**Kick-off: standard-size 60 kg·cm digital servo**

Our radio-controlled car customers need a stronger steering servo for 1/10 to 1/5 scale cars. Builders of small robots want the same unit for joints. We plan 10,000 a year.

**Performance at 8.4 V**
- Stall torque of 60 kg·cm (5.9 N·m), for about a second at a time.
- Unloaded speed of 60° in 0.09 s (665°/s).
- Carry 8 kg on a 25 mm horn, about 2 N·m: held without time limit, or moved for a minute.
- Rated power of 25 W; short peaks may exceed it.
- 180° of travel, commanded by pulses of 500 to 2,500 µs. A lost command must not take the horn more than 20° past either end.
- Less than 1° of free play at the horn.
- Works on any supply from 4.8 to 8.4 V.

**What it must fit**
- Chassis opening of 41 × 20.5 mm. The lead may leave at one end, below the chassis plate.
- Four 4.4 mm mounting holes on 48.5 × 9.8 mm, each open to the end through a 2.2 mm slot.
- Standard horns: 25-tooth spline, 5.9 mm across, 4 mm free length, M3 centre screw.
- Receiver header: three 0.64 mm square pins at 2.54 mm pitch. At least 200 mm of lead outside the case.

**Limits**
- Mass up to 100 g.
- Up to 51 mm high including the spline, with no more than 31 mm below the mounting face.
- Up to 60 mm long over the mounting ends.

**Environment**
It runs outdoors among grit, dust and splashes. No ingress rating is required, but every opening needs a seal.

Processes and suppliers are open. Please return with a layout, the load sums and a verdict on each line above, including anything that falls short.

---

**What the horn asks for**

At stall, a 25 mm horn pulls with 5.9 / 0.025 = 236 N. The lasting case is 8 × 9.81 × 0.025 = 2 N·m. Stall decides the teeth and pins; the lasting case is the measure for the winding and bearings.

**Getting 267:1 into a 20 mm width**

1. **Motor.** I choose a coreless brushed motor, Ø16 × 22, rated 25 W, with 2.6 mN·m/A and 0.38 ohm. A brushless motor has no brushes to wear, but three phases need six power transistors instead of four, and the board is only 19.4 × 17.6 mm.

2. **Ratio.** Four meshes give 49/8 × 49/13 × 35/10 × 33/10 = 267. Idle speed is 30,500 / 267 = 114 rpm, or 686°/s, which leaves a little for drag. With three meshes and the same output pair, the other two need 9:1 each. Eight teeth driving 72 at module 0.3 means a 21.6 mm wheel, wider than the case.

3. **Current limit.** Unlimited, the motor would draw 8.4 / 0.38 = 22 A. The board stops it at 12 A: 31 mN·m × 267 × 0.73 efficiency = 6.0 N·m.

4. **Motor beside the sensor.** The motor stands upright at one end, with potentiometer and board at the other. Stacked under the output, motor, sensor, deck and floor take 22 + 6.5 + 3.1 + 1 = 32.6 mm, over the 31 mm allowed.

5. **A folded train.** The first and third gears share one pin, and the second runs on a pin above the motor. A separate axis for each gear, in a row, adds up to 38 mm of centres before any wheel radius, in a 40 mm case. The second wheel is a cup over its pin's post, so the post can stand above the motor pinion.

**Carrying 700 N on one tooth**

6. **Gears.** The output mesh carries 5.9 / 0.00844 = 700 N along the pitch circle, or 760 N square to the flanks. All gears are 420 stainless steel, hardened after hobbing. Module rises from 0.3 at the motor to 0.5 at the output, and face width from 1.2 to 4.7 mm. The 17.5 mm output wheel has 0.15 mm each side in its room.

7. **Wheel to pinion.** Each compound pinion's teeth continue as turned-down stubs into a broached hole in its wheel. The spline carries the torque; a 0.015 mm press only centres the wheel. A plain press fit would have to carry 1.8 N·m on the third gear and squeeze a thin pinion rim.

8. **Pins.** The third gear's two tooth forces add: 700 + 247 N, about 1 kN on the centre pin. It is Ø2.5; a Ø2 pin would see 1.95 times the bending stress. The second pin carries less and is Ø2.

9. **Output bearings.** Two ball bearings sit 9.8 mm apart, centre to centre: 6 × 10 × 3 above and 6 × 12 × 3 below. Holding 8 kg can put 231 N on the lower one, more than the 220 N static rating of the smaller size; the larger is rated about 290 N. It is an open bearing, because the shielded kind is 4 mm high and would cut into the stop pin's hole. It nests inside the output gear and overlaps its teeth by 1.4 mm of height. That leaves 1.65 mm of steel under the tooth roots, 1.5 times the tooth depth; a rim weakens the teeth only below about 1.2 times. At stall the bearing can push on this wall with 683 N, or 2 × 683 / (π × 6) = 72 N/mm at the most. Taken as a plain cantilever, the wall sees 72 × 1.5 × 6 / 1.65² = 238 MPa, against a yield of about 1,400 MPa. Outer rings are pressed in on the bench and inner rings slide on, so assembly puts no press force through the balls.

10. **Output shaft.** At the spline root, Ø5.25 over the M3 thread, shear is 16 × 5,900 × 5.25 / (π × (5.25⁴ − 3⁴)) = 232 MPa.

**Knowing the angle, and stopping past it**

11. **Feedback.** A 220° potentiometer under the deck is gripped by an acetal insert in the output gear, so no gear play enters the reading.

12. **End stop.** A Ø2.5 dowel in the output gear runs in a curved track in the cover and stops 15° past each end, inside the sensor's range. At 5.9 mm radius it takes 1 kN at stall.

**A case that is also the heat sink**

13. **Material.** Holding 2 N·m takes 2,000 / 267 / 2.6 = 2.9 A and makes 2.9² × 0.38 = 3.2 W cold, or 4.4 W at 120 °C. Through 2 mm of plastic round the motor, that costs about 27 K (0.3 W/m·K over 1,100 mm²); through aluminium, under 0.1 K. The case is 6061-T6, black anodised. The motor has a close 16.05 mm bore, and shallow grooves add surface.

14. **Process.** At 10,000 a year I mill the three layers. Die castings would still need bearing seats, gear axes and lips machined, and their alloys anodise less evenly. Milling asks for rounded inside corners and features reached from two sides.

15. **Seals.** O-rings sit at both seams, round the output shaft and under the four screw heads. A rubber grommet closes the lead's notch. The 0.6 mm seam ring has 0.48 mm of room, a 20% squeeze.

**Wiring**

16. The board lies across the bay's mouth, held by the bottom cover's lip and pressed home by the grommet. Lead and motor wires are soldered from its open face. The sensor has a keyed plug, with a fold of slack so that it can be connected outside the case.

**Making**

- Three case layers: milled, anodised. The deck's three gear axes are cut in one clamping.
- Wheels and compound pinions: turned, hobbed, hardened, ground; wheels are broached. Pinion bores are reamed before hardening.
- Output gear: turned, milled, hobbed, hardened, ground.
- Motor pinion: turned, broached, hobbed, hardened.
- Bushes: turned phosphor bronze.
- Insert: moulded acetal. Grommet: moulded NBR.
- Board: four-layer FR4. Film: die-cut polyester.
- Bought: motor, potentiometer, bearings, pins, screws, O-rings, connectors.

**Assembly and service**

1. Fit centre bush and second pin in the deck.
2. Bond the pinion to the motor. Fit motor and potentiometer from below, with two M1.6 screws each.
3. Lay in the first gear and push the centre pin home.
4. Fit the output gear with its insert and lower bearing, then the stop pin.
5. Fit second and third gears; grease.
6. Stretch the seam ring over the lip and fit the gear cover with its bushes, shaft ring and bearing.
7. Plug in the sensor and seat the board.
8. Fit film, grommet and seam ring to the bottom cover, lay it beside the case, lead through its grommet, and solder lead and motor wires.
9. Draw the lead back, close, and tighten four M2 × 30 screws, each with its O-ring, crosswise.
10. Fit the receiver plug and calibrate.

The four screws release both covers. Gears then lift out, but a new motor means removing two of them first and making two solder joints, and a new board means five solder joints.

**Check against the brief**

- Stall torque: 6.0 N·m calculated against 5.9, on an estimated efficiency; to be tested. The winding's rise in that second, at 12² × 0.38 = 55 W, must still be calculated.
- Speed: 686°/s idle against 665; gear drag is to be estimated, then tested.
- 8 kg held: within the bearings' ratings by calculation. The lower bearing takes 193 N from the teeth, and the horn's overhang can add 38 N. That is 231 N against a static rating of about 290 N. The upper one takes up to 64 + 79 + 38 = 181 N, against about 220 N. Whether the winding stays under its 155 °C isn't shown; its heat path to the air has to be worked out, then tested.
- 8 kg moved for a minute: the bearing loads are the same, within their ratings; the winding's heat is to be tested.
- Rated power: met, 25 W motor; a stall draws about 59 W.
- Travel: met, 180° with stops 15° beyond, of 20° allowed. Pulse response: to be tested; the firmware is still to be written.
- Free play: 0.7° estimated; to be tested.
- Supply range: to be tested.
- Chassis opening: met, 40 × 20 mm in 41 × 20.5. The grommet stands out 5.7 mm below the plate, so the lead end goes through first, tilted.
- Mounting holes, horn spline and receiver plug: met, 4.4 mm holes on 48.5 × 9.8 mm with 2.2 mm slots; 25 teeth, 5.9 mm across, 4 mm free, M3; three sockets at 2.54 mm for 0.64 mm pins.
- Lead: met, about 220 mm against 200 (seven turns of 31.4 mm).
- Mass: 88 g estimated; to be weighed.
- Height: met, 46 mm of 51, with 27.5 mm of 31 below the mounting face.
- Length over mounting ends: met, 54.5 mm of 60.
- Grit and splashes: every opening is sealed; to be tested.

**Weak spots still open**

- A full stall marks flanks and races. Output flanks see 2,700 MPa (162 N/mm on a 0.78 mm combined radius), above first yield near 2,400. The lower bearing takes 570 N from the teeth alone, 2.0 times its static rating. With the horn's pull, the upper one can take 540 N, 2.5 times its own. Before release the output face must grow to about 6 mm and the bearings' static ratings to 683 and 540 N, unless the buyer allows marks, which is still to be asked.
- The third pinion's rim is 0.87 mm. With notch effects its tooth roots come close to yield at stall. A rim of 0.8 times the tooth depth weakens them further; I must add this to the sum, and thicken the rim if they yield.
- The receiver plug carries 7 A for that second, against about 3 A lasting. Its maker must confirm the peak, or a separate supply lead is needed.
- The current limit does not protect the gears from a knock on the horn, or a full-speed run into the end stop. Both shocks need a load sum.
- Pinion bores may need lapping after hardening; trial parts will decide.

design.py (build123d, millimetres) builds the pieces and their assembly, and ends with product, the parts list, where each made piece names the folder of its shop programs. Its other words: bodies: what moves as one, the first standing still; joins: how the copies of a body hold; joints: a tree, each at 0 in the pose drawn; couples: gears, screws, belts and cables; cables: drawn only; order: each copy with the way it comes from, and how far; show: about six seconds of the product at work; part_of: the larger machine; yearly: how many are made in a year; spec: the ratings, loads, sizes and flows of such a product; drives: what moves each axis; tools: tool points with their payload. Part 1 of 2:

FILE: design.py
"""Standard-size 60 kg cm digital servo: machined case, coreless motor, four spur meshes, potentiometer feedback."""
import math
from collections import namedtuple
from functools import partial

from build123d import *


# ---- Case, outside. The three layers share one origin, the middle of the underside.
LENGTH, WIDTH, HEIGHT = 40.0, 20.0, 41.0
CORNER_R, COVER_CORNER_R = 2.2, 1.3
LOW_SEAM, HIGH_SEAM = 5.2, 27.5
OUTPUT_X = -10.0
BOSS_D, BOSS_TOP, BOSS_EDGE = 14.4, 42.0, 0.2
SLOPE, SLOPE_LEDGE, END_BEVEL, TOP_CHAMFER = 4.0, 1.3, 1.6, 0.5
# Standard servo mount: four slotted holes on 48.5 x 9.8, for a chassis opening of 41 x 20.5
TAB_SPAN, TAB_THICK, TAB_R = 54.5, 2.2, 2.2
MOUNT_PITCH, MOUNT_D, MOUNT_SLOT = (48.5, 9.8), 4.4, 2.2
TAB_CHAMFER, TAB_CHAMFER_FROM = 0.25, 22.0
GROOVES, GROOVE_W, GROOVE_FIRST, GROOVE_PITCH = 6, 1.5, 7.4, 3.5
GROOVE_END, GROOVE_STEP = 7.0, 1.85  # the longest groove's end from the middle; each next one is so much shorter
GROOVE_DEPTH, GROOVE_RUNOUT_R = 0.3, 3.0
RELIEF, RELIEF_DEPTH = 4.6, 1.3
RELIEF_R = 2.1

# ---- Case screws and seams
SCREW_PITCH = (LENGTH - 2 * CORNER_R, WIDTH - 2 * CORNER_R)
SCREW_D, SCREW_THREAD, SCREW_HEAD_D, SCREW_HEAD_H = 2.0, 0.4, 3.5, 1.3
SCREW_LENGTH, SCREW_HOLE, SCREW_TAP_DEPTH, SCREW_DRILL_DEPTH = 30.0, 2.2, 4.6, 5.6
SCREW_THREADED = 10.0  # the rest of the shank is plain, for its O-ring to seal on
SCREW_RING_CORD, SCREW_RING_SEAT_D, SCREW_RING_SEAT_H = 0.5, 2.8, 0.7
MOUTH_HALF, MOUTH_R = 8.9, 3.5  # eight-sided mouth that takes a lip: half width, corner radius
LIP_WALL, LIP_H, LIP_PLAY, LEAD_IN = 0.8, 1.9, 0.03, 0.2  # past the rebate, each lip locates on a land 0.9 high
SEAM_CORD, SEAM_REBATE_W, SEAM_REBATE_H = 0.6, 0.45, 0.8
SEAM_LEAD_IN, SEAM_LEAD_ANGLE = 0.2, 30  # the rebate's mouth is wider than the ring on its lip

# ---- Gear train, 267:1
Gear = namedtuple("Gear", "module teeth shift addendum", defaults=[1.0])
PRESSURE_ANGLE, BACKLASH = 20, 0.015
MOTOR_PINION, FIRST_WHEEL = Gear(0.3, 8, 0.5, 0.85), Gear(0.3, 49, -0.5)
FIRST_PINION, SECOND_WHEEL = Gear(0.3, 13, 0.4), Gear(0.3, 49, -0.4)
# The two slow meshes run on spread centres, which thickens their teeth and the pinions' rims
SECOND_PINION, THIRD_WHEEL = Gear(0.4, 10, 0.5, 0.9), Gear(0.4, 35, 0.32, 0.9)
THIRD_PINION, OUTPUT_WHEEL = Gear(0.5, 10, 0.5, 0.9), Gear(0.5, 33, 0.05, 0.95)
OUTPUT_CENTRES, PIN_CENTRES, MOTOR_CENTRES = 11.0, 9.3, 8.58  # the last is 0.03 wide, for the motor's play in its bore
CENTRE_X = OUTPUT_X + OUTPUT_CENTRES
SECOND_X, MOTOR_X = CENTRE_X + PIN_CENTRES, CENTRE_X + MOTOR_CENTRES
CENTRE_PIN_D, SECOND_PIN_D = 2.5, 2.0  # the centre pin carries 1 kN at stall
PIN_PLAY, BUSH_PLAY = 0.02, 0.02  # with the teeth's own, the output's backlash is 0.7 degrees
PRESS, STUB_PRESS, GEAR_EDGE = 0.03, 0.015, 0.15
# Underside and face width of each wheel
FIRST_Z, FIRST_FACE = 26.3, 1.2
SECOND_Z, SECOND_FACE = 27.8, 1.4
THIRD_Z, THIRD_FACE = 34.6, 2.8
OUTPUT_WHEEL_Z, OUTPUT_FACE = 29.6, 4.7
END_FLOAT = 0.1
# Each pinion's teeth are turned down to stubs, which drive its wheel through a broached spline hole
StubHole = namedtuple("StubHole", "major minor")
FIRST_HOLE, SECOND_HOLE, THIRD_HOLE = StubHole(4.1, 3.6), StubHole(4.3, 3.7), StubHole(5.3, 4.6)
STUB_PLAY = 0.005  # on each flank
FIRST_PINION_L, SECOND_PINION_L, THIRD_PINION_L = 1.9, 3.5, 5.15
CUP_D, CUP_ROOM_D, CUP_ROOM_H, CUP_HUB_H = 8.6, 6.6, 3.4, 2.8  # the second wheel covers the post
MOTOR_PINION_Z, MOTOR_PINION_L, MOTOR_PINION_MOUTH = 25.8, 2.0, 1.3
# A flat on the motor shaft's end drives the pinion, and retaining compound fills the play, so its thin rim isn't stretched
MOTOR_END_D, MOTOR_END_FLAT, MOTOR_END_PLAY = 1.2, 0.1, 0.02

# ---- Output shaft
SPLINE_TEETH, SPLINE_D, SPLINE_ROOT_D = 25, 5.9, 5.25  # standard 25T servo spline, with an M3 horn screw
SPLINE_TOP, SPLINE_FULL_FROM, SPLINE_FROM, SPLINE_CHAMFER = 46.0, 41.95, 41.5, 0.5
HORN_SCREW_D, HORN_THREAD, HORN_MOUTH_D = 3.0, 0.5, 4.0
HORN_TAP_DEPTH, HORN_DRILL_DEPTH = 6.0, 7.0
BEARING_BORE, BEARING_D, BEARING_W = 6.0, 10.0, 3.0
BEARING_GRIP, BEARING_SLIP = 0.006, 0.01  # the outer rings are pressed in on the bench (N6), the inner ones slide on (g6)
SHOULDER_D, RING_RELIEF_D, RING_RELIEF_H = 6.8, 8.6, 0.2  # each shoulder touches one ring only
LOW_BEARING_Z, LOW_BEARING_D, SKIRT_D, SEAT_LEAD_IN = 28.0, 12.0, 14.0, 0.1  # the lower bearing carries most of the tooth force
SHAFT_HOLE_D = 6.4
SHAFT_CORD, SHAFT_RING_SEAT_D = 0.6, 7.0
HUB_D, HUB_FILLET = 6.6, 0.5
# The stop pin slips into its hole and is shut in by its track, whose ends lie 15 degrees past the range
STOP_R, STOP_PIN_D, STOP_PIN_L, STOP_HOLE_D, STOP_HOLE_DEPTH = 5.9, 2.5, 6.0, 2.55, 2.8
STOP_TRAVEL, STOP_TRACK_W = 210.0, 2.8
# An acetal insert is pressed into the output gear, and grips the potentiometer's blade without play
INSERT_L, INSERT_W, INSERT_H, INSERT_PRESS = 6.0, 4.2, 2.4, 0.06
INSERT_POCKET_R, INSERT_EDGE = 0.76, 0.5
KEY_W, KEY_GRIP = 1.5, 0.06

# ---- Inside the case
GEAR_ROOM_TOP, CEILING = 34.7, 37.8
UPPER_ROOM_R, UPPER_ROOM_TO = 7.8, 8.0
DECK_UNDERSIDE, WELL_FLOOR, WELL_D = 24.4, 26.0, 15.4
POST_D, POST_TOP, POST_PIN_DEPTH, POST_VENT_D = 6.0, 31.15, 2.0, 1.8
PINION_ROOM_D, PINION_ROOM_TOP = 4.1, 28.1
BUSH_D, BUSH_L, BUSH_FLANGE_D, BUSH_HOLE_DEPTH = 4.0, 1.6, 5.0, 2.1
CENTRE_FLANGE_H, SECOND_FLANGE_H = 0.3, 0.2  # the thinner flange stays clear of the third wheel's teeth
CENTRE_PIN_L, SECOND_PIN_L = 15.0, 10.0  # both pins are pushed in by hand, and shut in between deck and cover
BAY_TO, BAY_R = 0.0, 3.3  # the room for potentiometer and board parts ends at the motor's wall
FLOOR, LEDGE, LEDGE_W = 1.0, 2.0, 0.6  # the ledge keeps a wall behind the corner reliefs
FILM_THICK = 0.1

# ---- Motor, potentiometer and board
MOTOR_D, MOTOR_L, MOTOR_BORE, MOTOR_SHAFT_D, MOTOR_LEAD_IN = 16.0, 22.0, 16.05, 1.5, 0.3
MOTOR_PILOT_D, MOTOR_PILOT_H, MOTOR_SCREW_PITCH = 4.0, 0.8, 10.0
MOTOR_TAB_X, MOTOR_TAB_PITCH, MOTOR_TAB_L = -4.0, 10.0, 1.0
SMALL_D, SMALL_THREAD, SMALL_L, SMALL_HOLE, SMALL_HEAD_SEAT = 1.6, 0.35, 4.0, 1.8, 3.4
POT_D, POT_H, POT_FLANGE_H, POT_SCREW_PITCH = 9.0, 5.0, 1.0, 12.6
POT_PILOT_D, POT_PILOT_H, POT_SHAFT_D = 3.5, 2.0, 2.5
POT_PIN_X, POT_PIN_PITCH, POT_PIN_L = 1.8, 1.8, 1.5
# The board lies in a seat across the bay's mouth, shut in by the bottom cover's lip and pressed home by the grommet
BOARD_THICK, BOARD_PLAY, BOARD_SEAT_TO = 1.0, 0.1, 0.7
LEAD_HOLE_X, LEAD_HOLE_PITCH, LEAD_HOLE_D = -13.3, 2.3, 1.3
MOTOR_HOLE_X, MOTOR_HOLE_PITCH, MOTOR_HOLE_D = -1.7, 11.4, 1.3
MOTOR_WIRE_D, POT_WIRE_D = 1.2, 0.6
# JST SH socket and plug for the potentiometer: three contacts at 1.0 pitch
SOCKET_X, SOCKET_PITCH, SOCKET_SIZE, SOCKET_FLOOR = -2.55, 1.0, (2.9, 5.0, 4.25), 1.3
SENSOR_PLUG_SIZE, SENSOR_PLUG_GRIP = (1.9, 4.0, 5.0), 0.02  # friction holds it, as in all of this series

# ---- Lead, grommet and plug
WIRE_D = 1.3
NECK_W, NECK_H = 5.6, 3.0
LEAD_Z = LOW_SEAM - NECK_H / 2
COLLAR_W, COLLAR_H, COLLAR_THICK = 7.0, 4.0, 0.9
SLEEVE_L, SLEEVE_H, SLEEVE_TAPER, SLEEVE_R = 4.8, 3.2, 1.5, 0.7
KEEPER_THICK = 0.9  # the grommet's flange inside the wall
NECK_SQUEEZE, WIRE_SQUEEZE, RIBBON_WEB = 0.2, 0.1, 0.5  # the grommet is drawn free; the notch squeezes it onto the lead by a quarter
COIL_R, COIL_TURNS = 5.0, 7
COIL_AXIS = [(-26.3, 0, LEAD_Z + COIL_R), (-27.3, 5, 9.5), (-30.5, 12, 8.3), (-29, 24, 6.2), (-20, 35, 5.8), (-6, 42, 5.8)]
# JR servo plug: three sockets at 2.54 pitch for 0.64 square pins
PLUG_L, PLUG_W, PLUG_H, PLUG_PITCH, PLUG_PIN = 14.0, 7.9, 2.6, 2.54, 0.64
CONTACT_W, CONTACT_L, PLUG_NOSE = 1.7, 11.0, 0.8
PLUG_MOUTH, PLUG_FUNNEL = 1.0, 0.5
PLUG_MARK_X, PLUG_MARK_D, PLUG_MARK_DEPTH = 1.4, 0.6, 0.15
PLUG_AT, PLUG_HEADING, PLUG_RISE, PLUG_ROLL = (-1.5, 57.5, 3.55), 76.0, 5.0, 40.0

# ---- Sizes that follow
TAB_TOP = HIGH_SEAM + TAB_THICK
ROOM_HALF = MOUTH_HALF - LIP_WALL
HIGH_BEARING_Z = CEILING
BEARING_SEAT_TOP = HIGH_BEARING_Z + BEARING_W
HUB_TOP = HIGH_BEARING_Z - END_FLOAT
JOURNAL_TOP = LOW_BEARING_Z + BEARING_W - RING_RELIEF_H
INSERT_Z = LOW_BEARING_Z + BEARING_W + RING_RELIEF_H
CUP_H = CUP_ROOM_H + CUP_HUB_H
WALL, MOUTH_DEPTH = LENGTH / 2 + OUTPUT_X - ROOM_HALF, LIP_H + BOARD_PLAY
BOARD_Z = LOW_SEAM + MOUTH_DEPTH
BOARD_TOP = BOARD_Z + BOARD_THICK
FILM_HALF = ROOM_HALF - LEDGE_W - LEAD_IN
LEAD_SLOPE = math.tan(math.radians(SEAM_LEAD_ANGLE))
SEAM_LEAD_H = SEAM_LEAD_IN / LEAD_SLOPE
GROOVE_RUNOUT = math.sqrt(GROOVE_RUNOUT_R ** 2 - (GROOVE_RUNOUT_R - GROOVE_DEPTH) ** 2)
JOURNAL_D, SEAT_D, LOW_SEAT_D = BEARING_BORE - BEARING_SLIP, BEARING_D - BEARING_GRIP, LOW_BEARING_D - BEARING_GRIP
CENTRE_BORE, SECOND_BORE = CENTRE_PIN_D + PIN_PLAY, SECOND_PIN_D + PIN_PLAY
FIRST_PINION_SIZES = (FIRST_PINION, FIRST_HOLE, FIRST_FACE, FIRST_PINION_L, CENTRE_BORE)
SECOND_PINION_SIZES = (SECOND_PINION, SECOND_HOLE, CUP_HUB_H, SECOND_PINION_L, SECOND_BORE)
THIRD_PINION_SIZES = (THIRD_PINION, THIRD_HOLE, THIRD_FACE, THIRD_PINION_L, CENTRE_BORE)
FIRST_WHEEL_SIZES, THIRD_WHEEL_SIZES = (FIRST_WHEEL, FIRST_FACE, FIRST_PINION, FIRST_HOLE), (THIRD_WHEEL, THIRD_FACE, THIRD_PINION, THIRD_HOLE)
CENTRE_BUSH_SIZES, SECOND_BUSH_SIZES = (CENTRE_PIN_D + BUSH_PLAY, CENTRE_FLANGE_H), (SECOND_PIN_D + BUSH_PLAY, SECOND_FLANGE_H)
SCREW_PLACES = [(sx * SCREW_PITCH[0] / 2, sy * SCREW_PITCH[1] / 2) for sx in (-1, 1) for sy in (-1, 1)]
MOUNT_PLACES = [(sx * MOUNT_PITCH[0] / 2, sy * MOUNT_PITCH[1] / 2) for sx in (-1, 1) for sy in (-1, 1)]
MOTOR_SCREWS = [(MOTOR_X, side * MOTOR_SCREW_PITCH / 2) for side in (-1, 1)]
MOTOR_HOLES = [(MOTOR_HOLE_X, side * MOTOR_HOLE_PITCH / 2) for side in (-1, 1)]
POT_SCREWS = [(OUTPUT_X, side * POT_SCREW_PITCH / 2) for side in (-1, 1)]
LEAD_HOLES = [(LEAD_HOLE_X, k * LEAD_HOLE_PITCH) for k in (1, 0, -1)]
STOP_SWEEP = STOP_TRAVEL - 2 * math.degrees((STOP_TRACK_W - STOP_PIN_D) / 2 / STOP_R)
UP = (Align.CENTER, Align.CENTER, Align.MIN)
DOWN = (Align.CENTER, Align.CENTER, Align.MAX)


def level(z):
    return Plane.XY.offset(z)


def polar(r, angle):
    return r * math.cos(angle), r * math.sin(angle)


def octagon_corners(half):
    """Eight-sided outline round the gear train, anticlockwise: it stays clear of the four case screws."""
    side, x = half * math.tan(math.pi / 8), -OUTPUT_X
    right = [(x + side, -half), (x + half, -side), (x + half, side), (x + side, half)]
    return right + [(-px, -py) for px, py in right]


def octagon_radius(half):
    return MOUTH_R + half - MOUTH_HALF


def octagon(half):
    with BuildSketch() as outline:
        Polygon(*octagon_corners(half), align=None)
        fillet(outline.vertices(), octagon_radius(half))
    return outline.sketch


def bay_corners(half, end):
    """The octagon's lead end, anticlockwise, cut square at x = end."""
    return [(end, -half), (end, half), *octagon_corners(half)[4:]]


def bay(half, end, radius):
    with BuildSketch() as outline:
        Polygon(*bay_corners(half, end), align=None)
        fillet(outline.vertices(), radius)
    return outline.sketch


def groove_ends(k):
    """Where groove k, counted from below, ends on the front and on the back face at the +x end; the -x end is the same, half a turn on."""
    return GROOVE_END + (GROOVES - 1 - k) * GROOVE_STEP, GROOVE_END + k * GROOVE_STEP


def groove_path(k):
    """The middle of the round run-out at each end of groove k."""
    return [(end + GROOVE_RUNOUT, side * (WIDTH / 2 - GROOVE_DEPTH + GROOVE_RUNOUT_R)) for side, end in zip((-1, 1), groove_ends(k))]


def groove_band(k):
    (front_x, front_y), (back_x, back_y) = groove_path(k)
    with BuildSketch() as band:
        Polygon((front_x, front_y), (LENGTH, front_y), (LENGTH, back_y), (back_x, back_y), (back_x, 0), (front_x, 0), align=None)
        RectangleRounded(LENGTH - 2 * GROOVE_DEPTH, WIDTH - 2 * GROOVE_DEPTH, CORNER_R - GROOVE_DEPTH, mode=Mode.SUBTRACT)
        with Locations((front_x, front_y), (back_x, back_y)):
            Circle(GROOVE_RUNOUT_R)
    return band.sketch


def tip_d(gear):
    return gear.module * (gear.teeth + 2 * gear.addendum + 2 * gear.shift)


def half_tooth(gear, r):
    """Half the angle that a tooth fills at the radius r."""
    angle, pitch_r = math.radians(PRESSURE_ANGLE), gear.module * gear.teeth / 2
    pressure = math.acos(min(pitch_r * math.cos(angle) / r, 1))
    at_pitch = (gear.module * (math.pi / 2 + 2 * gear.shift * math.tan(angle)) - BACKLASH) / (2 * pitch_r)
    return at_pitch + math.tan(angle) - angle - math.tan(pressure) + pressure


def stub_hole_corners(gear, hole):
    """Outline of the broach that cuts a wheel's hole to the stubs of the pinion gear."""
    flank = [(hole.minor + (hole.major - hole.minor) * k / 3) / 2 for k in range(4)]
    side = [(r, half_tooth(gear, r) + STUB_PLAY / r) for r in flank]
    tooth = [*[(r, -angle) for r, angle in side], (flank[-1], 0), *reversed(side)]
    return [polar(r, angle + 2 * math.pi * k / gear.teeth) for k in range(gear.teeth) for r, angle in tooth]


def flatted(d):
    """Section of the motor shaft's end, or of the hole for it; the flat faces +x."""
    with BuildSketch() as section:
        Circle(d / 2)
        with Locations((d - MOTOR_END_FLAT, 0)):
            Rectangle(d, d, mode=Mode.SUBTRACT)
    return section.sketch


def teeth(gear):
    """Involute spur teeth with profile shift and backlash; the first tooth points along +x."""
    m, z, half_angle = gear.module, gear.teeth, partial(half_tooth, gear)
    base_r, root_r, tip_r = m * z / 2 * math.cos(math.radians(PRESSURE_ANGLE)), m * (z / 2 + gear.shift - 1.25), tip_d(gear) / 2
    foot_r = root_r + m / 4  # under it the tooth space is rounded
    start_r = max(base_r, foot_r)
    radii = [start_r + (tip_r - start_r) * (k / 4) ** 1.5 for k in range(5)]
    with BuildSketch() as wheel:
        with BuildLine():
            for k in range(z):
                middle, step = 2 * math.pi * k / z, 2 * math.pi / z
                for side in (-1, 1):
                    Spline(*[polar(r, middle + side * half_angle(r)) for r in radii])
                    if start_r > foot_r:
                        Line(polar(foot_r, middle + side * half_angle(start_r)), polar(start_r, middle + side * half_angle(start_r)))
                ThreePointArc(polar(tip_r, middle - half_angle(tip_r)), polar(tip_r, middle), polar(tip_r, middle + half_angle(tip_r)))
                ThreePointArc(polar(foot_r, middle + half_angle(start_r)), polar(root_r, middle + step / 2), polar(foot_r, middle + step - half_angle(start_r)))
        make_face()
    return wheel.sketch


def half_section(*points):
    """A turned outline from (diameter, z) points, to revolve about z."""
    with BuildSketch(Plane.XZ) as section:
        Polygon(*[(d / 2, z) for d, z in points], align=None)
    return section.sketch


def lip(base):
    """The locating lip that stands on a seam, with its lead-in."""
    with BuildPart() as ring:
        with BuildSketch(level(base)):
            add(octagon(MOUTH_HALF - LIP_PLAY))
        extrude(amount=LIP_H)
        chamfer(ring.faces().sort_by(Axis.Z)[-1].edges(), LEAD_IN)
        with BuildSketch(level(base)):
            add(octagon(ROOM_HALF))
        extrude(amount=LIP_H, mode=Mode.SUBTRACT)
    return ring.part


def seam_rebate(base):
    """The room of a seam ring, which a cone leads it into."""
    with BuildPart() as rebate:
        with BuildSketch(level(base)):
            add(octagon(MOUTH_HALF + SEAM_REBATE_W + SEAM_LEAD_IN))
        extrude(amount=SEAM_LEAD_H)
        draft(rebate.faces().filter_by(Plane.XY, reverse=True), level(base), SEAM_LEAD_ANGLE)
        extrude(rebate.faces().sort_by(Axis.Z)[-1], amount=SEAM_REBATE_H - SEAM_LEAD_H)
    return rebate.part


# ---------------------------------------------------------------- Case
def make_gear_cover():
    with BuildPart() as cover:
        # Hood, with its slope, end bevel and long chamfers
        with BuildSketch(level(HIGH_SEAM)):
            RectangleRounded(LENGTH, WIDTH, COVER_CORNER_R)
        extrude(amount=HEIGHT - HIGH_SEAM)
        foot = LENGTH / 2 - SLOPE_LEDGE
        with BuildSketch(Plane.XZ):
            Polygon((foot, HEIGHT - SLOPE), (LENGTH / 2, HEIGHT - SLOPE), (LENGTH / 2, HEIGHT), (foot - SLOPE, HEIGHT), align=None)
            Polygon((-LENGTH / 2, HEIGHT - END_BEVEL), (END_BEVEL - LENGTH / 2, HEIGHT), (-LENGTH / 2, HEIGHT), align=None)
        extrude(amount=WIDTH, both=True, mode=Mode.SUBTRACT)
        with BuildSketch(Plane.YZ):
            with Locations((-WIDTH / 2, HEIGHT), (WIDTH / 2, HEIGHT)):
                RegularPolygon(TOP_CHAMFER, 4)
        extrude(amount=LENGTH, both=True, mode=Mode.SUBTRACT)
        # Mounting tabs; their chamfer stops short of the hood
        with BuildPart() as tabs:
            with BuildSketch(level(HIGH_SEAM)):
                RectangleRounded(TAB_SPAN, WIDTH, TAB_R)
                with Locations(*MOUNT_PLACES):
                    Circle(MOUNT_D / 2, mode=Mode.SUBTRACT)
                with GridLocations(MOUNT_PITCH[0] + MOUNT_D, MOUNT_PITCH[1], 2, 2):
                    Rectangle(MOUNT_D, MOUNT_SLOT, mode=Mode.SUBTRACT)
            extrude(amount=TAB_THICK)
            chamfer(tabs.faces().sort_by(Axis.Z)[-1].edges(), TAB_CHAMFER)
            with Locations((0, 0, HIGH_SEAM)):
                Box(2 * TAB_CHAMFER_FROM, WIDTH, TAB_THICK, align=UP)
        # Boss round the output shaft
        with Locations((OUTPUT_X, 0, HEIGHT)):
            Cylinder(BOSS_D / 2, BOSS_TOP - HEIGHT, align=UP)
        chamfer(cover.faces().sort_by(Axis.Z)[-1].edges(), BOSS_EDGE)
        # Gear room, with the seam ring's rebate at its mouth
        with BuildSketch(level(HIGH_SEAM)):
            add(octagon(MOUTH_HALF))
        extrude(amount=GEAR_ROOM_TOP - HIGH_SEAM, mode=Mode.SUBTRACT)
        add(seam_rebate(HIGH_SEAM), mode=Mode.SUBTRACT)
        with BuildSketch(level(GEAR_ROOM_TOP)):
            SlotCenterPoint(((CENTRE_X + UPPER_ROOM_TO) / 2, 0), (UPPER_ROOM_TO, 0), 2 * UPPER_ROOM_R)
        extrude(amount=CEILING - GEAR_ROOM_TOP, mode=Mode.SUBTRACT)
        # Track of the stop pin
        with BuildSketch(level(GEAR_ROOM_TOP)):
            with BuildLine(mode=Mode.PRIVATE) as track:
                CenterArc((OUTPUT_X, 0), STOP_R, 180 - STOP_SWEEP / 2, STOP_SWEEP)
            SlotArc(track.edge(), STOP_TRACK_W)
        extrude(amount=CEILING - GEAR_ROOM_TOP, mode=Mode.SUBTRACT)
        # Bearing seat and O-ring seat, whose lead-in also clears the inner ring
        with Locations((OUTPUT_X, 0, GEAR_ROOM_TOP)):
            for d, top in ((SEAT_D, BEARING_SEAT_TOP), (SHAFT_RING_SEAT_D, SPLINE_FROM), (SHAFT_HOLE_D, BOSS_TOP)):
                Cylinder(d / 2, top - GEAR_ROOM_TOP, align=UP, mode=Mode.SUBTRACT)
            Cylinder(SEAT_D / 2 + SEAT_LEAD_IN, CEILING - GEAR_ROOM_TOP, align=UP, mode=Mode.SUBTRACT)
        with Locations((OUTPUT_X, 0, CEILING)):
            Cone(SEAT_D / 2 + SEAT_LEAD_IN, SEAT_D / 2, SEAT_LEAD_IN, align=UP, mode=Mode.SUBTRACT)
        with Locations((OUTPUT_X, 0, BEARING_SEAT_TOP)):
            Cone(SHAFT_RING_SEAT_D / 2 + GEAR_EDGE, SHAFT_RING_SEAT_D / 2, GEAR_EDGE, align=UP, mode=Mode.SUBTRACT)
        # Bush seats and screw threads
        with Locations((CENTRE_X, 0, CEILING), (SECOND_X, 0, CEILING)):
            Cylinder(BUSH_D / 2, BUSH_HOLE_DEPTH, align=UP, mode=Mode.SUBTRACT)
            Cone(BUSH_D / 2 + GEAR_EDGE, BUSH_D / 2, GEAR_EDGE, align=UP, mode=Mode.SUBTRACT)
        with Locations(level(HIGH_SEAM)), Locations(*SCREW_PLACES):
            Cylinder(SCREW_D / 2, SCREW_TAP_DEPTH, align=UP, mode=Mode.SUBTRACT)
            Cylinder((SCREW_D - SCREW_THREAD) / 2, SCREW_DRILL_DEPTH, align=UP, mode=Mode.SUBTRACT)
    return cover.part


def make_middle_case():
    with BuildPart() as case:
        with BuildSketch(level(LOW_SEAM)):
            RectangleRounded(LENGTH, WIDTH, CORNER_R)
        extrude(amount=HIGH_SEAM - LOW_SEAM)
        # Six cooling grooves round each end
        for k in range(GROOVES):
            with BuildSketch(level(GROOVE_FIRST + k * GROOVE_PITCH)):
                with PolarLocations(0, 2):
                    add(groove_band(k))
            extrude(amount=GROOVE_W / 2, both=True, mode=Mode.SUBTRACT)
        # Deck: lip, boss for the lower bearing and post for the second pin
        add(lip(HIGH_SEAM))
        with Locations((OUTPUT_X, 0, HIGH_SEAM)):
            Cylinder(SHOULDER_D / 2, LOW_BEARING_Z - HIGH_SEAM, align=UP)
            Cylinder(JOURNAL_D / 2, JOURNAL_TOP - HIGH_SEAM, align=UP)
        chamfer(case.faces().sort_by(Axis.Z)[-1].edges(), LEAD_IN)
        with Locations((SECOND_X, 0, HIGH_SEAM)):
            Cylinder(POST_D / 2, POST_TOP - HIGH_SEAM, align=UP)
        # The first wheel's well opens a window to the motor's pinion under the post
        with Locations((CENTRE_X, 0, WELL_FLOOR)):
            Cylinder(WELL_D / 2, POST_TOP - WELL_FLOOR, align=UP, mode=Mode.SUBTRACT)
            Cylinder(BUSH_D / 2, BUSH_HOLE_DEPTH, align=DOWN, mode=Mode.SUBTRACT)
            Cone(BUSH_D / 2, BUSH_D / 2 + GEAR_EDGE, GEAR_EDGE, align=DOWN, mode=Mode.SUBTRACT)
        with Locations((SECOND_X, 0, POST_TOP)):
            Cylinder(SECOND_PIN_D / 2, POST_PIN_DEPTH, align=DOWN, mode=Mode.SUBTRACT)
            Cone(SECOND_PIN_D / 2, SECOND_PIN_D / 2 + GEAR_EDGE, GEAR_EDGE, align=DOWN, mode=Mode.SUBTRACT)
            Cylinder(POST_VENT_D / 2, POST_TOP - HIGH_SEAM, align=DOWN, mode=Mode.SUBTRACT)
        # From below: mouth, seam rebate, the board's seat, bay and motor bore
        with BuildSketch(level(LOW_SEAM)):
            add(octagon(MOUTH_HALF))
        extrude(amount=MOUTH_DEPTH, mode=Mode.SUBTRACT)
        add(seam_rebate(LOW_SEAM), mode=Mode.SUBTRACT)
        with BuildSketch(level(BOARD_Z)):
            add(bay(MOUTH_HALF, BOARD_SEAT_TO, MOUTH_R))
        extrude(amount=BOARD_THICK, mode=Mode.SUBTRACT)
        with BuildSketch(level(LOW_SEAM)):
            add(bay(ROOM_HALF, BAY_TO, BAY_R))
            with Locations((MOTOR_X, 0)):
                Circle(MOTOR_BORE / 2)
        extrude(amount=DECK_UNDERSIDE - LOW_SEAM, mode=Mode.SUBTRACT)
        with Locations((MOTOR_X, 0, LOW_SEAM + MOUTH_DEPTH)):
            Cone(MOTOR_BORE / 2 + MOTOR_LEAD_IN, MOTOR_BORE / 2, MOTOR_LEAD_IN / LEAD_SLOPE, align=UP, mode=Mode.SUBTRACT)
        with Locations((MOTOR_X, 0, DECK_UNDERSIDE)):
            Cylinder(PINION_ROOM_D / 2, PINION_ROOM_TOP - DECK_UNDERSIDE, align=UP, mode=Mode.SUBTRACT)
        # Holes for potentiometer, motor and case screws
        with Locations((OUTPUT_X, 0, DECK_UNDERSIDE)):
            Cylinder(POT_PILOT_D / 2, JOURNAL_TOP - DECK_UNDERSIDE, align=UP, mode=Mode.SUBTRACT)
        with Locations(level(HIGH_SEAM)):
            with Locations(*POT_SCREWS):
                Cylinder(SMALL_D / 2, HIGH_SEAM - DECK_UNDERSIDE, align=DOWN, mode=Mode.SUBTRACT)
            with Locations(*MOTOR_SCREWS):
                Cylinder(SMALL_HOLE / 2, HIGH_SEAM - DECK_UNDERSIDE, align=DOWN, mode=Mode.SUBTRACT)
                Cylinder(SMALL_HEAD_SEAT / 2, HIGH_SEAM - WELL_FLOOR, align=DOWN, mode=Mode.SUBTRACT)
            with Locations(*SCREW_PLACES):
                Cylinder(SCREW_HOLE / 2, HIGH_SEAM - LOW_SEAM, align=DOWN, mode=Mode.SUBTRACT)
    return case.part


def make_bottom_cover():
    with BuildPart() as cover:
        with BuildSketch():
            RectangleRounded(LENGTH, WIDTH, CORNER_R)
        extrude(amount=LOW_SEAM)
        # Corner reliefs for the screw heads
        with BuildSketch():
            with GridLocations(LENGTH, WIDTH, 2, 2):
                RectangleRounded(2 * RELIEF, 2 * RELIEF, RELIEF_R)
        extrude(amount=RELIEF_DEPTH, mode=Mode.SUBTRACT)
        # Lip, and the stepped pocket for the wires and the motor's end
        add(lip(LOW_SEAM))
        with BuildSketch(level(LEDGE)):
            add(octagon(ROOM_HALF))
        extrude(amount=LOW_SEAM - LEDGE, mode=Mode.SUBTRACT)
        with BuildSketch(level(FLOOR)):
            add(octagon(ROOM_HALF - LEDGE_W))
        extrude(amount=LEDGE - FLOOR, mode=Mode.SUBTRACT)
        # Notch for the grommet
        with Locations((-LENGTH / 2, 0, LOW_SEAM - NECK_H)):
            Box(NECK_W, NECK_W, NECK_H + LIP_H, align=UP, mode=Mode.SUBTRACT)
        # Screw holes, each with a seat for its O-ring
        with Locations(level(RELIEF_DEPTH)), Locations(*SCREW_PLACES):
            Cylinder(SCREW_HOLE / 2, LOW_SEAM, align=UP, mode=Mode.SUBTRACT)
            Cylinder(SCREW_RING_SEAT_D / 2, SCREW_RING_SEAT_H, align=UP, mode=Mode.SUBTRACT)
    return cover.part


# ---------------------------------------------------------------- Gears
def output_outline():
    """(diameter, z) of the output gear's blank, from the spline's tip down; z = 0 is the skirt's end."""
    top, spline, shoulder, wheel = (z - LOW_BEARING_Z for z in (SPLINE_TOP, SPLINE_FROM, HUB_TOP, OUTPUT_WHEEL_Z))
    return [(SPLINE_D - 2 * SPLINE_CHAMFER, top), (SPLINE_D, top - SPLINE_CHAMFER), (SPLINE_D, spline + 0.1), (JOURNAL_D, spline),
            (JOURNAL_D, shoulder), (HUB_D, shoulder), (HUB_D, wheel + OUTPUT_FACE), (tip_d(OUTPUT_WHEEL), wheel + OUTPUT_FACE),
            (tip_d(OUTPUT_WHEEL), wheel), (SKIRT_D, wheel), (SKIRT_D, 0)]


def spline_groove():
    """One right-angled groove of the spline, on the -x side, with its run-out."""
    start = SPLINE_FULL_FROM - LOW_BEARING_Z
    with BuildPart() as groove:
        with BuildSketch(level(start)):
            Polygon((-SPLINE_ROOT_D / 2, 0), (-SPLINE_ROOT_D / 2 - 1, 1), (-SPLINE_ROOT_D / 2 - 1, 0), align=None)
        revolve(axis=Axis((0, 0, start), (1, 0, 0)), revolution_arc=-180)
        with BuildSketch(level(start)):
            Polygon((-SPLINE_ROOT_D / 2, 0), (-SPLINE_ROOT_D / 2 - 1, 1), (-SPLINE_ROOT_D / 2 - 1, -1), align=None)
        extrude(amount=SPLINE_TOP - SPLINE_FULL_FROM)
    return groove.part


def make_output_gear():
    top, wheel = SPLINE_TOP - LOW_BEARING_Z, OUTPUT_WHEEL_Z - LOW_BEARING_Z
    groove = spline_groove()
    with BuildPart() as gear:
        revolve(half_section((0, top), *output_outline(), (0, 0)), Axis.Z)
        fillet(gear.edges().filter_by(GeomType.CIRCLE).filter_by_position(Axis.Z, wheel + OUTPUT_FACE - 0.1, wheel + OUTPUT_FACE + 0.1).sort_by(SortBy.RADIUS)[0], HUB_FILLET)
        # Tooth spaces of wheel and spline
        with BuildSketch(level(wheel)):
            Circle(tip_d(OUTPUT_WHEEL))
            add(teeth(OUTPUT_WHEEL), mode=Mode.SUBTRACT)
        extrude(amount=OUTPUT_FACE, mode=Mode.SUBTRACT)
        with PolarLocations(0, SPLINE_TEETH):
            add(groove, mode=Mode.SUBTRACT)
        # Thread for the horn screw
        with Locations((0, 0, top)):
            CounterSinkHole(HORN_SCREW_D / 2, HORN_MOUTH_D / 2, HORN_TAP_DEPTH, 90)
            Hole((HORN_SCREW_D - HORN_THREAD) / 2, HORN_DRILL_DEPTH)
        # Seat of the lower bearing, pocket for the insert and hole for the stop pin
        revolve(half_section((0, 0), (LOW_BEARING_D + 2 * LEAD_IN, 0), (LOW_SEAT_D, LEAD_IN), (LOW_SEAT_D, BEARING_W), (RING_RELIEF_D, BEARING_W),
                             (RING_RELIEF_D, BEARING_W + RING_RELIEF_H), (0, BEARING_W + RING_RELIEF_H)), Axis.Z, mode=Mode.SUBTRACT)
        with BuildPart(mode=Mode.SUBTRACT) as pocket:
            with BuildSketch(level(INSERT_Z - LOW_BEARING_Z)):
                SlotOverall(INSERT_L, INSERT_W)
            extrude(amount=INSERT_H)
            fillet(pocket.faces().sort_by(Axis.Z)[-1].edges(), INSERT_POCKET_R)
        with Locations((-STOP_R, 0, wheel + OUTPUT_FACE)):
            Cylinder(STOP_HOLE_D / 2, STOP_HOLE_DEPTH, align=DOWN, mode=Mode.SUBTRACT)
    return gear.part


def make_sensor_insert():
    """z = 0 is the face where the blade goes in."""
    with BuildPart() as insert:
        with BuildSketch():
            SlotOverall(INSERT_L + INSERT_PRESS, INSERT_W + INSERT_PRESS)
        extrude(amount=INSERT_H)
        with BuildSketch():
            Circle((POT_SHAFT_D - KEY_GRIP) / 2)
            Rectangle(POT_SHAFT_D, KEY_W - KEY_GRIP, mode=Mode.INTERSECT)
        extrude(amount=INSERT_H, mode=Mode.SUBTRACT)
        chamfer(insert.faces().sort_by(Axis.Z)[-1].outer_wire().edges(), INSERT_EDGE)
        chamfer(insert.faces().sort_by(Axis.Z)[0].inner_wires()[0].edges(), LEAD_IN)
    return insert.part


def pinion_outline(gear, hole, stub, length):
    """(diameter, z) of a pinion's blank, from the stub's end at z = 0 up."""
    seat, top = hole.major + STUB_PRESS, stub + length
    return [(seat - 2 * GEAR_EDGE, 0), (seat, GEAR_EDGE), (seat, stub), (tip_d(gear), stub), (tip_d(gear), top - GEAR_EDGE), (tip_d(gear) - 2 * GEAR_EDGE, top)]


def pinion(gear, hole, stub, length, bore):
    with BuildPart() as part:
        revolve(half_section((bore, 0), *pinion_outline(gear, hole, stub, length), (bore, stub + length)), Axis.Z)
        with BuildSketch():
            Circle(tip_d(gear))
            add(teeth(gear), mode=Mode.SUBTRACT)
        extrude(amount=stub + length, mode=Mode.SUBTRACT)
    return part.part


def flat_wheel(gear, face, its_pinion, hole):
    with BuildPart() as part:
        extrude(teeth(gear), amount=face, dir=(0, 0, 1))
        with Locations((0, 0, face)):
            CounterSinkHole(hole.minor / 2, hole.minor / 2 + GEAR_EDGE, face, 90)
        with BuildSketch():
            Polygon(*stub_hole_corners(its_pinion, hole), align=None)
        extrude(amount=face, mode=Mode.SUBTRACT)
    return part.part


def make_first_pinion():
    return pinion(*FIRST_PINION_SIZES)


def make_second_pinion():
    return pinion(*SECOND_PINION_SIZES)


def make_third_pinion():
    return pinion(*THIRD_PINION_SIZES)


def make_first_wheel():
    return flat_wheel(*FIRST_WHEEL_SIZES)


def make_third_wheel():
    return flat_wheel(*THIRD_WHEEL_SIZES)


def make_second_wheel():
    with BuildPart() as wheel:
        extrude(teeth(SECOND_WHEEL), amount=SECOND_FACE, dir=(0, 0, 1))
        Cylinder(CUP_D / 2, CUP_H, align=UP)
        chamfer(wheel.faces().sort_by(Axis.Z)[-1].edges(), GEAR_EDGE)
        Cylinder(CUP_ROOM_D / 2, CUP_ROOM_H, align=UP, mode=Mode.SUBTRACT)
        with Locations((0, 0, CUP_H)):
            CounterSinkHole(SECOND_HOLE.minor / 2, SECOND_HOLE.minor / 2 + GEAR_EDGE, CUP_H, 90)
        with BuildSketch():
            Polygon(*stub_hole_corners(SECOND_PINION, SECOND_HOLE), align=None)
        extrude(amount=CUP_H, mode=Mode.SUBTRACT)
    return wheel.part


def make_motor_pinion():
    with BuildPart() as part:
        extrude(teeth(MOTOR_PINION), amount=MOTOR_PINION_L, dir=(0, 0, 1))
        with Locations(Rot(X=180)):
            CounterSinkHole(MOTOR_END_D / 2 - MOTOR_END_FLAT, MOTOR_PINION_MOUTH / 2, MOTOR_PINION_L, 90)
        extrude(flatted(MOTOR_END_D + MOTOR_END_PLAY), amount=MOTOR_PINION_L, mode=Mode.SUBTRACT)
    return part.part


def bush_outline(flange):
    """(diameter, z) from the sleeve's end to the flange's face; z = 0 is the sleeve's end."""
    seat = BUSH_D + PRESS
    return [(seat - 2 * LEAD_IN, 0), (seat, LEAD_IN), (seat, BUSH_L), (BUSH_FLANGE_D, BUSH_L), (BUSH_FLANGE_D, BUSH_L + flange)]


def flanged_bush(bore, flange):
    """Pressing it in takes up half of the pin's play."""
    with BuildPart() as bush:
        revolve(half_section((0, 0), *bush_outline(flange), (0, BUSH_L + flange)), Axis.Z)
        with Locations(Rot(X=180)):
            CounterSinkHole(bore / 2, bore / 2 + GEAR_EDGE, BUSH_L + flange, 90)
    return bush.part


def make_centre_bush():
    return flanged_bush(*CENTRE_BUSH_SIZES)


def make_pin_bush():
    return flanged_bush(*SECOND_BUSH_SIZES)


# ---------------------------------------------------------------- Board, film and grommet
def make_board():
    with BuildPart() as board:
        with BuildSketch():
            add(bay(MOUTH_HALF - BOARD_PLAY, BOARD_SEAT_TO - BOARD_PLAY, MOUTH_R - BOARD_PLAY))
            with Locations(*MOTOR_HOLES):
                Circle(MOTOR_HOLE_D / 2, mode=Mode.SUBTRACT)
            with Locations(*LEAD_HOLES):
                Circle(LEAD_HOLE_D / 2, mode=Mode.SUBTRACT)
        extrude(amount=BOARD_THICK)
    return board.part


def make_insulating_film():
    with BuildPart() as film:
        extrude(octagon(FILM_HALF), amount=FILM_THICK)
    return film.part


def lead_passage():
    """The grommet's hole for the flat lead, a little smaller than the three wires."""
    with BuildSketch(Plane.YZ) as passage:
        with GridLocations(WIRE_D, 0, 3, 1):
            Circle(WIRE_D / 2 - WIRE_SQUEEZE)
        Rectangle(2 * WIRE_D, RIBBON_WEB)
    return passage.sketch


def make_grommet():
    """x = 0 is the case's end face, and the lead runs along x."""
    with BuildPart() as grommet:
        with BuildSketch(Plane.YZ):
            RectangleRounded(COLLAR_W, COLLAR_H, SLEEVE_R / 2)
        extrude(amount=-COLLAR_THICK)
        with BuildSketch(Plane.YZ.offset(-COLLAR_THICK)):
            RectangleRounded(NECK_W, SLEEVE_H, SLEEVE_R)
        extrude(amount=-SLEEVE_L, taper=SLEEVE_TAPER)
        fillet(grommet.faces().sort_by(Axis.X)[0].edges(), SLEEVE_R / 2)
        # Neck in the notch, and the tongue that closes the lip behind the seam ring and presses on the board
        with BuildSketch(Plane.YZ):
            Rectangle(NECK_W + 2 * NECK_SQUEEZE, NECK_H + 2 * NECK_SQUEEZE)
        extrude(amount=WALL)
        with BuildSketch(level(NECK_H / 2)):
            with Locations((WALL - LIP_WALL / 2, 0)):
                Rectangle(LIP_WALL, NECK_W + 2 * NECK_SQUEEZE)
            with Locations((LENGTH / 2, 0)):
                add(octagon(MOUTH_HALF), mode=Mode.INTERSECT)
        extrude(amount=MOUTH_DEPTH + NECK_SQUEEZE)
        # Keeper behind the wall
        with BuildSketch(level(-NECK_H / 2)):
            with Locations((WALL + KEEPER_THICK / 2, 0)):
                Rectangle(KEEPER_THICK, COLLAR_W)
            with Locations((LENGTH / 2, 0)):
                add(octagon(ROOM_HALF), mode=Mode.INTERSECT)
            with Locations((WALL + KEEPER_THICK / 2, 0)):
                Rectangle(KEEPER_THICK, NECK_W + 2 * NECK_SQUEEZE)
        extrude(amount=NECK_H)
        extrude(lead_passage(), amount=2 * SLEEVE_L, both=True, mode=Mode.SUBTRACT)
    return grommet.part


# ---------------------------------------------------------------- Bought parts
def make_motor_can():
    """Can, fixed magnet and brush cap; z = 0 is the mounting face."""
    with BuildPart() as can:
        Cylinder(MOTOR_D / 2, MOTOR_L, align=DOWN)
        chamfer(can.edges().filter_by(GeomType.CIRCLE), 0.4)
        Cylinder(MOTOR_PILOT_D / 2, MOTOR_PILOT_H, align=UP)
        revolve(half_section((0, 1), (1.54, 1), (1.54, -17), (12, -17), (12, -3.2), (14.6, -3.2), (14.6, -19.5), (1.54, -19.5), (1.54, -21.3), (0, -21.3)), Axis.Z, mode=Mode.SUBTRACT)
        with GridLocations(0, MOTOR_SCREW_PITCH, 1, 2):
            Cylinder(SMALL_D / 2, 3, align=DOWN, mode=Mode.SUBTRACT)
        with Locations((MOTOR_TAB_X, 0, -MOTOR_L)), GridLocations(0, MOTOR_TAB_PITCH, 1, 2):
            Box(0.3, 1.6, MOTOR_TAB_L, align=DOWN)
    return can.part


def make_motor_rotor():
    """Shaft, commutator disc and self-supporting winding; the pinion stands on the shaft's shoulder."""
    shoulder = MOTOR_PINION_Z - DECK_UNDERSIDE
    tip = shoulder + MOTOR_PINION_L
    with BuildPart() as rotor:
        revolve(half_section((0, tip), (MOTOR_END_D - 2 * GEAR_EDGE, tip), (MOTOR_END_D, tip - GEAR_EDGE), (MOTOR_END_D, shoulder), (MOTOR_SHAFT_D, shoulder),
                             (MOTOR_SHAFT_D, -17.1), (3, -17.1), (3, -17.4), (12.4, -17.4), (12.4, -3.6), (14.2, -3.6), (14.2, -18.6), (3, -18.6), (3, -19.4),
                             (MOTOR_SHAFT_D, -19.4), (MOTOR_SHAFT_D, -21.2), (0, -21.2)), Axis.Z)
        with Locations((MOTOR_END_D - MOTOR_END_FLAT, 0, shoulder)):
            Box(MOTOR_END_D, MOTOR_END_D, MOTOR_PINION_L, align=UP, mode=Mode.SUBTRACT)
    return rotor.part


def make_potentiometer():
    """z = 0 is the flange's face."""
    with BuildPart() as body:
        with BuildSketch():
            SlotCenterToCenter(POT_SCREW_PITCH, 3.2, rotation=90)
            with GridLocations(0, POT_SCREW_PITCH, 1, 2):
                Circle(SMALL_HOLE / 2, mode=Mode.SUBTRACT)
        extrude(amount=-POT_FLANGE_H)
        Cylinder(POT_D / 2, POT_H, align=DOWN)
        Cylinder((POT_PILOT_D - PRESS) / 2, POT_PILOT_H, align=UP)
        chamfer(body.faces().sort_by(Axis.Z)[-1].edges(), LEAD_IN)
        with Locations((0, 0, POT_PILOT_H)):
            Cylinder(POT_SHAFT_D / 2 + 0.02, POT_PILOT_H + 3, align=DOWN, mode=Mode.SUBTRACT)
        with Locations((POT_PIN_X, 0, -POT_H)), GridLocations(0, POT_PIN_PITCH, 1, 3):
            Box(0.3, 0.9, POT_PIN_L, align=DOWN)
    return body.part


def make_potentiometer_shaft():
    tip = INSERT_Z + INSERT_H - LEAD_IN - DECK_UNDERSIDE
    with BuildPart() as shaft:
        revolve(half_section((0, -2.95), (POT_SHAFT_D, -2.95), (POT_SHAFT_D, tip), (0, tip)), Axis.Z)
        with Locations((0, 0, tip)), GridLocations(0, KEY_W + POT_SHAFT_D, 1, 2):
            Box(POT_SHAFT_D, POT_SHAFT_D, INSERT_H + LEAD_IN, align=DOWN, mode=Mode.SUBTRACT)
        chamfer(shaft.faces().sort_by(Axis.Z)[-1].edges(), LEAD_IN)
    return shaft.part


def sensor_plug_section():
    """Its two bevels key it."""
    with BuildSketch() as section:
        Rectangle(*SENSOR_PLUG_SIZE[:2])
        chamfer(section.vertices().group_by(Axis.X)[0], 0.4)
    return section.sketch


def make_sensor_socket():
    with BuildPart() as socket:
        Box(*SOCKET_SIZE, align=UP)
        with BuildSketch(level(SOCKET_FLOOR)):
            add(sensor_plug_section())
            offset(amount=-SENSOR_PLUG_GRIP, kind=Kind.INTERSECTION)
        extrude(amount=SOCKET_SIZE[2], mode=Mode.SUBTRACT)
        chamfer(socket.faces().sort_by(Axis.Z)[-1].inner_wires()[0].edges(), LEAD_IN)
    return socket.part


def make_sensor_plug():
    with BuildPart() as plug:
        extrude(sensor_plug_section(), amount=SENSOR_PLUG_SIZE[2])
        with Locations(level(SENSOR_PLUG_SIZE[2])), GridLocations(0, SOCKET_PITCH, 1, 3):
            Box(1, 0.7, 2, align=DOWN, mode=Mode.SUBTRACT)
    return plug.part


def make_bearing_inner_ring():
    with BuildPart() as ring:
        revolve(half_section((BEARING_BORE + 0.2, 0), (7, 0), (7, BEARING_W), (BEARING_BORE + 0.2, BEARING_W), (BEARING_BORE, BEARING_W - 0.1), (BEARING_BORE, 0.1)), Axis.Z)
    return ring.part


def make_bearing_outer_ring():
    """With its balls and shields."""
    with BuildPart() as ring:
        revolve(half_section((7.04, 0.15), (9, 0.15), (9, 0), (BEARING_D - 0.2, 0), (BEARING_D, 0.1), (BEARING_D, BEARING_W - 0.1), (BEARING_D - 0.2, BEARING_W),
                             (9, BEARING_W), (9, BEARING_W - 0.15), (7.04, BEARING_W - 0.15)), Axis.Z)
    return ring.part


def make_lower_bearing_inner_ring():
    with BuildPart() as ring:
        revolve(half_section((BEARING_BORE + 0.2, 0), (7.8, 0), (7.8, BEARING_W), (BEARING_BORE + 0.2, BEARING_W), (BEARING_BORE, BEARING_W - 0.1), (BEARING_BORE, 0.1)), Axis.Z)
    return ring.part


def make_lower_bearing_outer_ring():
    """With its balls and cage; it has no shields."""
    with BuildPart() as ring:
        revolve(half_section((7.84, 0.4), (10.4, 0.4), (10.4, 0), (LOW_BEARING_D - 0.2, 0), (LOW_BEARING_D, 0.1), (LOW_BEARING_D, BEARING_W - 0.1), (LOW_BEARING_D - 0.2, BEARING_W),
                             (10.4, BEARING_W), (10.4, BEARING_W - 0.4), (7.84, BEARING_W - 0.4)), Axis.Z)
    return ring.part


def dowel(d, length):
    with BuildPart() as pin:
        Cylinder(d / 2, length, align=UP)
        chamfer(pin.edges().filter_by(GeomType.CIRCLE), GEAR_EDGE)
    return pin.part


def make_centre_pin():
    return dowel(CENTRE_PIN_D, CENTRE_PIN_L)


def make_second_pin():
    return dowel(SECOND_PIN_D, SECOND_PIN_L)


def make_stop_pin():
    return dowel(STOP_PIN_D, STOP_PIN_L)


def pan_screw(d, length, head_d, head_h):
    with BuildPart() as screw:
        Cylinder(head_d / 2, head_h, align=UP)
        fillet(screw.faces().sort_by(Axis.Z)[-1].edges(), 0.55 * head_h)
        Cylinder(d / 2, length, align=DOWN)
        chamfer(screw.faces().sort_by(Axis.Z)[0].edges(), 0.12 * d)
        with BuildSketch(level(head_h)):
            Rectangle(d, d / 4)
            Rectangle(d / 4, d)
        extrude(amount=-0.7 * head_h, mode=Mode.SUBTRACT)
    return screw.part


def make_case_screw():
    return pan_screw(SCREW_D, SCREW_LENGTH, SCREW_HEAD_D, SCREW_HEAD_H)


def make_small_screw():
    return pan_screw(SMALL_D, SMALL_L, 3.2, 1.3)


def o_ring(bore, cord):
    with BuildPart() as ring:
        Torus((bore + cord) / 2, cord / 2)
    return ring.part


def make_shaft_ring():
    return o_ring(BEARING_BORE, SHAFT_CORD)


def make_screw_ring():
    return o_ring(SCREW_D, SCREW_RING_CORD)


def make_seam_ring():
    """An O-ring, drawn as it lies round the lip."""
    path = octagon(MOUTH_HALF + (SEAM_REBATE_W - LIP_PLAY) / 2).wire()
    with BuildPart() as ring:
        with BuildSketch(Plane(path @ 0, z_dir=path % 0)):
            Circle(SEAM_CORD / 2)
        sweep(path=path)
    return ring.part

def make_plug_housing():
    """x = 0 is the end where the wires go in."""
    with BuildPart() as plug:
        with BuildSketch(Plane.YZ):
            Rectangle(PLUG_W, PLUG_H)
            with GridLocations(PLUG_PITCH, 0, 3, 1):
                Rectangle(PLUG_MOUTH, PLUG_MOUTH, mode=Mode.SUBTRACT)
        extrude(amount=PLUG_L)
        chamfer([edge for wire in plug.faces().sort_by(Axis.X)[-1].inner_wires() for edge in wire.edges()], PLUG_FUNNEL)
        with BuildSketch(Plane.YZ):
            with GridLocations(PLUG_PITCH, 0, 3, 1):
                Rectangle(CONTACT_W, CONTACT_W)
        extrude(amount=PLUG_L - PLUG_NOSE, mode=Mode.SUBTRACT)
        # Two dimples on its back, each with a fine groove to the end
        with BuildSketch(level(PLUG_H / 2)):
            with Locations((PLUG_MARK_X, 0)), GridLocations(0, PLUG_PITCH, 1, 2):
                Circle(PLUG_MARK_D / 2)
                Rectangle(PLUG_MARK_X, PLUG_MARK_D / 3, align=(Align.MAX, Align.CENTER))
        extrude(amount=-PLUG_MARK_DEPTH, mode=Mode.SUBTRACT)
        # Windows that the contacts' lances latch in
        with Locations((PLUG_L - 5, 0, -PLUG_H / 2)), GridLocations(0, PLUG_PITCH, 1, 3):
            Box(3, 1.2, 1, align=UP, mode=Mode.SUBTRACT)
    return plug.part


def make_plug_contact():
    """x = 0 is its front, against the housing's nose."""
    with BuildPart() as contact:
        with BuildSketch(Plane.YZ):
            Rectangle(CONTACT_W, CONTACT_W)
            Rectangle(PLUG_PIN, PLUG_PIN, mode=Mode.SUBTRACT)
        extrude(amount=-CONTACT_L)
        with BuildSketch(Plane.YZ.offset(-CONTACT_L)):
            Circle(WIRE_D / 2 + 0.02)
        extrude(amount=4, mode=Mode.SUBTRACT)
        with BuildSketch(Plane.XZ):
            Polygon((-5.7, -CONTACT_W / 2), (-5.7, -CONTACT_W / 2 - 0.35), (-3.5, -CONTACT_W / 2), align=None)
        extrude(amount=0.4, both=True)
    return contact.part


# ---------------------------------------------------------------- Places
def meshed(turn, gear, mate, toward):
    """The turn of mate that puts it in mesh with gear, which lies in the direction toward from it."""
    return toward + (180 - (turn - toward - 180) * gear.teeth) / mate.teeth


THIRD_TURN = meshed(0, OUTPUT_WHEEL, THIRD_PINION, 180)
SECOND_TURN = meshed(THIRD_TURN, THIRD_WHEEL, SECOND_PINION, 180)
FIRST_TURN = meshed(SECOND_TURN, SECOND_WHEEL, FIRST_PINION, 0)
MOTOR_TURN = meshed(FIRST_TURN, FIRST_WHEEL, MOTOR_PINION, 180)
FLIP = Rot(180, 0, 0)
PLUG = Pos(PLUG_AT) * Rot(Z=PLUG_HEADING) * Rot(Y=-PLUG_RISE) * Rot(X=PLUG_ROLL)


COIL = Spline(*COIL_AXIS, tangents=((0, 1, 0), (1, 0.4, 0)))


def coil_point(turns, k):
    """Where wire k lies after so many turns of the coil; the flat lead turns over as it rises into the first one."""
    share, angle = turns / COIL_TURNS, 2 * math.pi * turns
    along = (COIL % share).normalized()
    left = Vector(0, 0, 1).cross(along).normalized()
    outward = left * math.sin(angle) - Vector(0, 0, math.cos(angle))
    twist = math.pi * min(turns / 0.33, 1)
    return COIL @ share + outward * COIL_R + (along * math.cos(twist) - outward * math.sin(twist)) * (k * WIRE_D)


def cable(d, finish, way):
    return {"d": d, "finish": finish, "through": [["case", [round(v, 2) for v in point], [round(v, 3) for v in Vector(heading).normalized()]] for point, heading in way]}


def lead_wire(k):
    """Wire k of the lead (-1 signal, 0 supply, 1 ground): from its hole in the board through the grommet and the coil into its contact."""
    out, into_plug = (-1, 0, 0), Plane(PLUG).x_dir
    way = [((LEAD_HOLE_X, k * LEAD_HOLE_PITCH, BOARD_Z), (-0.1, 0, -1)), ((WALL + KEEPER_THICK - LENGTH / 2, k * WIRE_D, LEAD_Z), out), ((-LENGTH / 2 - COLLAR_THICK - SLEEVE_L, k * WIRE_D, LEAD_Z), out)]
    way += [(coil_point(n / 6, k), coil_point(n / 6, k) - coil_point(n / 6 - 0.002, k)) for n in range(1, 6 * COIL_TURNS + 1)]
    return way + [((PLUG * Pos(x, k * PLUG_PITCH, 0)).position, into_plug) for x in (0, 4)]


def motor_wire(side):
    """From a tab of the motor along the floor, and up into its hole in the board."""
    z, out, up = FLOOR + FILM_THICK + MOTOR_WIRE_D / 2, (-1, 0, 0), (0, 0, 1)
    y, bend = side * MOTOR_HOLE_PITCH / 2, 3.5 * MOTOR_WIRE_D
    return [((MOTOR_X + MOTOR_TAB_X, side * MOTOR_TAB_PITCH / 2, z), out), ((MOTOR_HOLE_X + bend, y, z), out), ((MOTOR_HOLE_X, y, z + bend), up), ((MOTOR_HOLE_X, y, BOARD_Z), up)]


def sensor_wire(k):
    """From a pin of the potentiometer to the plug, folded up under the deck: the fold lets the plug hang 10 mm out of the case."""
    x, bend, low, y = OUTPUT_X + POT_PIN_X, 3 * POT_WIRE_D, DECK_UNDERSIDE - POT_H - POT_PIN_L, k * POT_PIN_PITCH
    high, down, up, along = DECK_UNDERSIDE - bend - POT_WIRE_D, (0, 0, -1), (0, 0, 1), (1, 0, 0)
    fold = [(0, low, down), (1, low - bend, along), (2, low, up), (2, high, up), (3, high + bend, along), (4, high, down)]
    return [*[((x + n * bend, y, z), way) for n, z, way in fold], ((SOCKET_X, k * SOCKET_PITCH, BOARD_TOP + SOCKET_FLOOR + SENSOR_PLUG_SIZE[2]), down)]


if __name__ == "__main__":
    centre_bush = make_centre_bush()
    case_screw, small_screw, screw_ring, seam_ring, contact = make_case_screw(), make_small_screw(), make_screw_ring(), make_seam_ring(), make_plug_contact()
    assembly = Compound(children=[
        Location() * make_middle_case(),  # Middle case-1
        Location() * make_gear_cover(),  # Gear cover-1
        Location() * make_bottom_cover(),  # Bottom cover-1
        Pos(OUTPUT_X, 0, LOW_BEARING_Z) * make_output_gear(),  # Output gear-1
        Pos(OUTPUT_X, 0, INSERT_Z) * make_sensor_insert(),  # Sensor insert-1
        Pos(OUTPUT_X - STOP_R, 0, OUTPUT_WHEEL_Z + OUTPUT_FACE - STOP_HOLE_DEPTH) * make_stop_pin(),  # Stop pin-1
        Pos(CENTRE_X, 0, THIRD_Z + THIRD_FACE) * Rot(0, 0, THIRD_TURN) * FLIP * make_third_wheel(),  # Third wheel-1
        Pos(CENTRE_X, 0, THIRD_Z + THIRD_FACE) * Rot(0, 0, THIRD_TURN) * FLIP * make_third_pinion(),  # Third pinion-1
        Pos(SECOND_X, 0, SECOND_Z) * Rot(0, 0, SECOND_TURN) * make_second_wheel(),  # Second wheel-1
        Pos(SECOND_X, 0, SECOND_Z + CUP_ROOM_H) * Rot(0, 0, SECOND_TURN) * make_second_pinion(),  # Second pinion-1
        Pos(CENTRE_X, 0, FIRST_Z) * Rot(0, 0, FIRST_TURN) * make_first_wheel(),  # First wheel-1
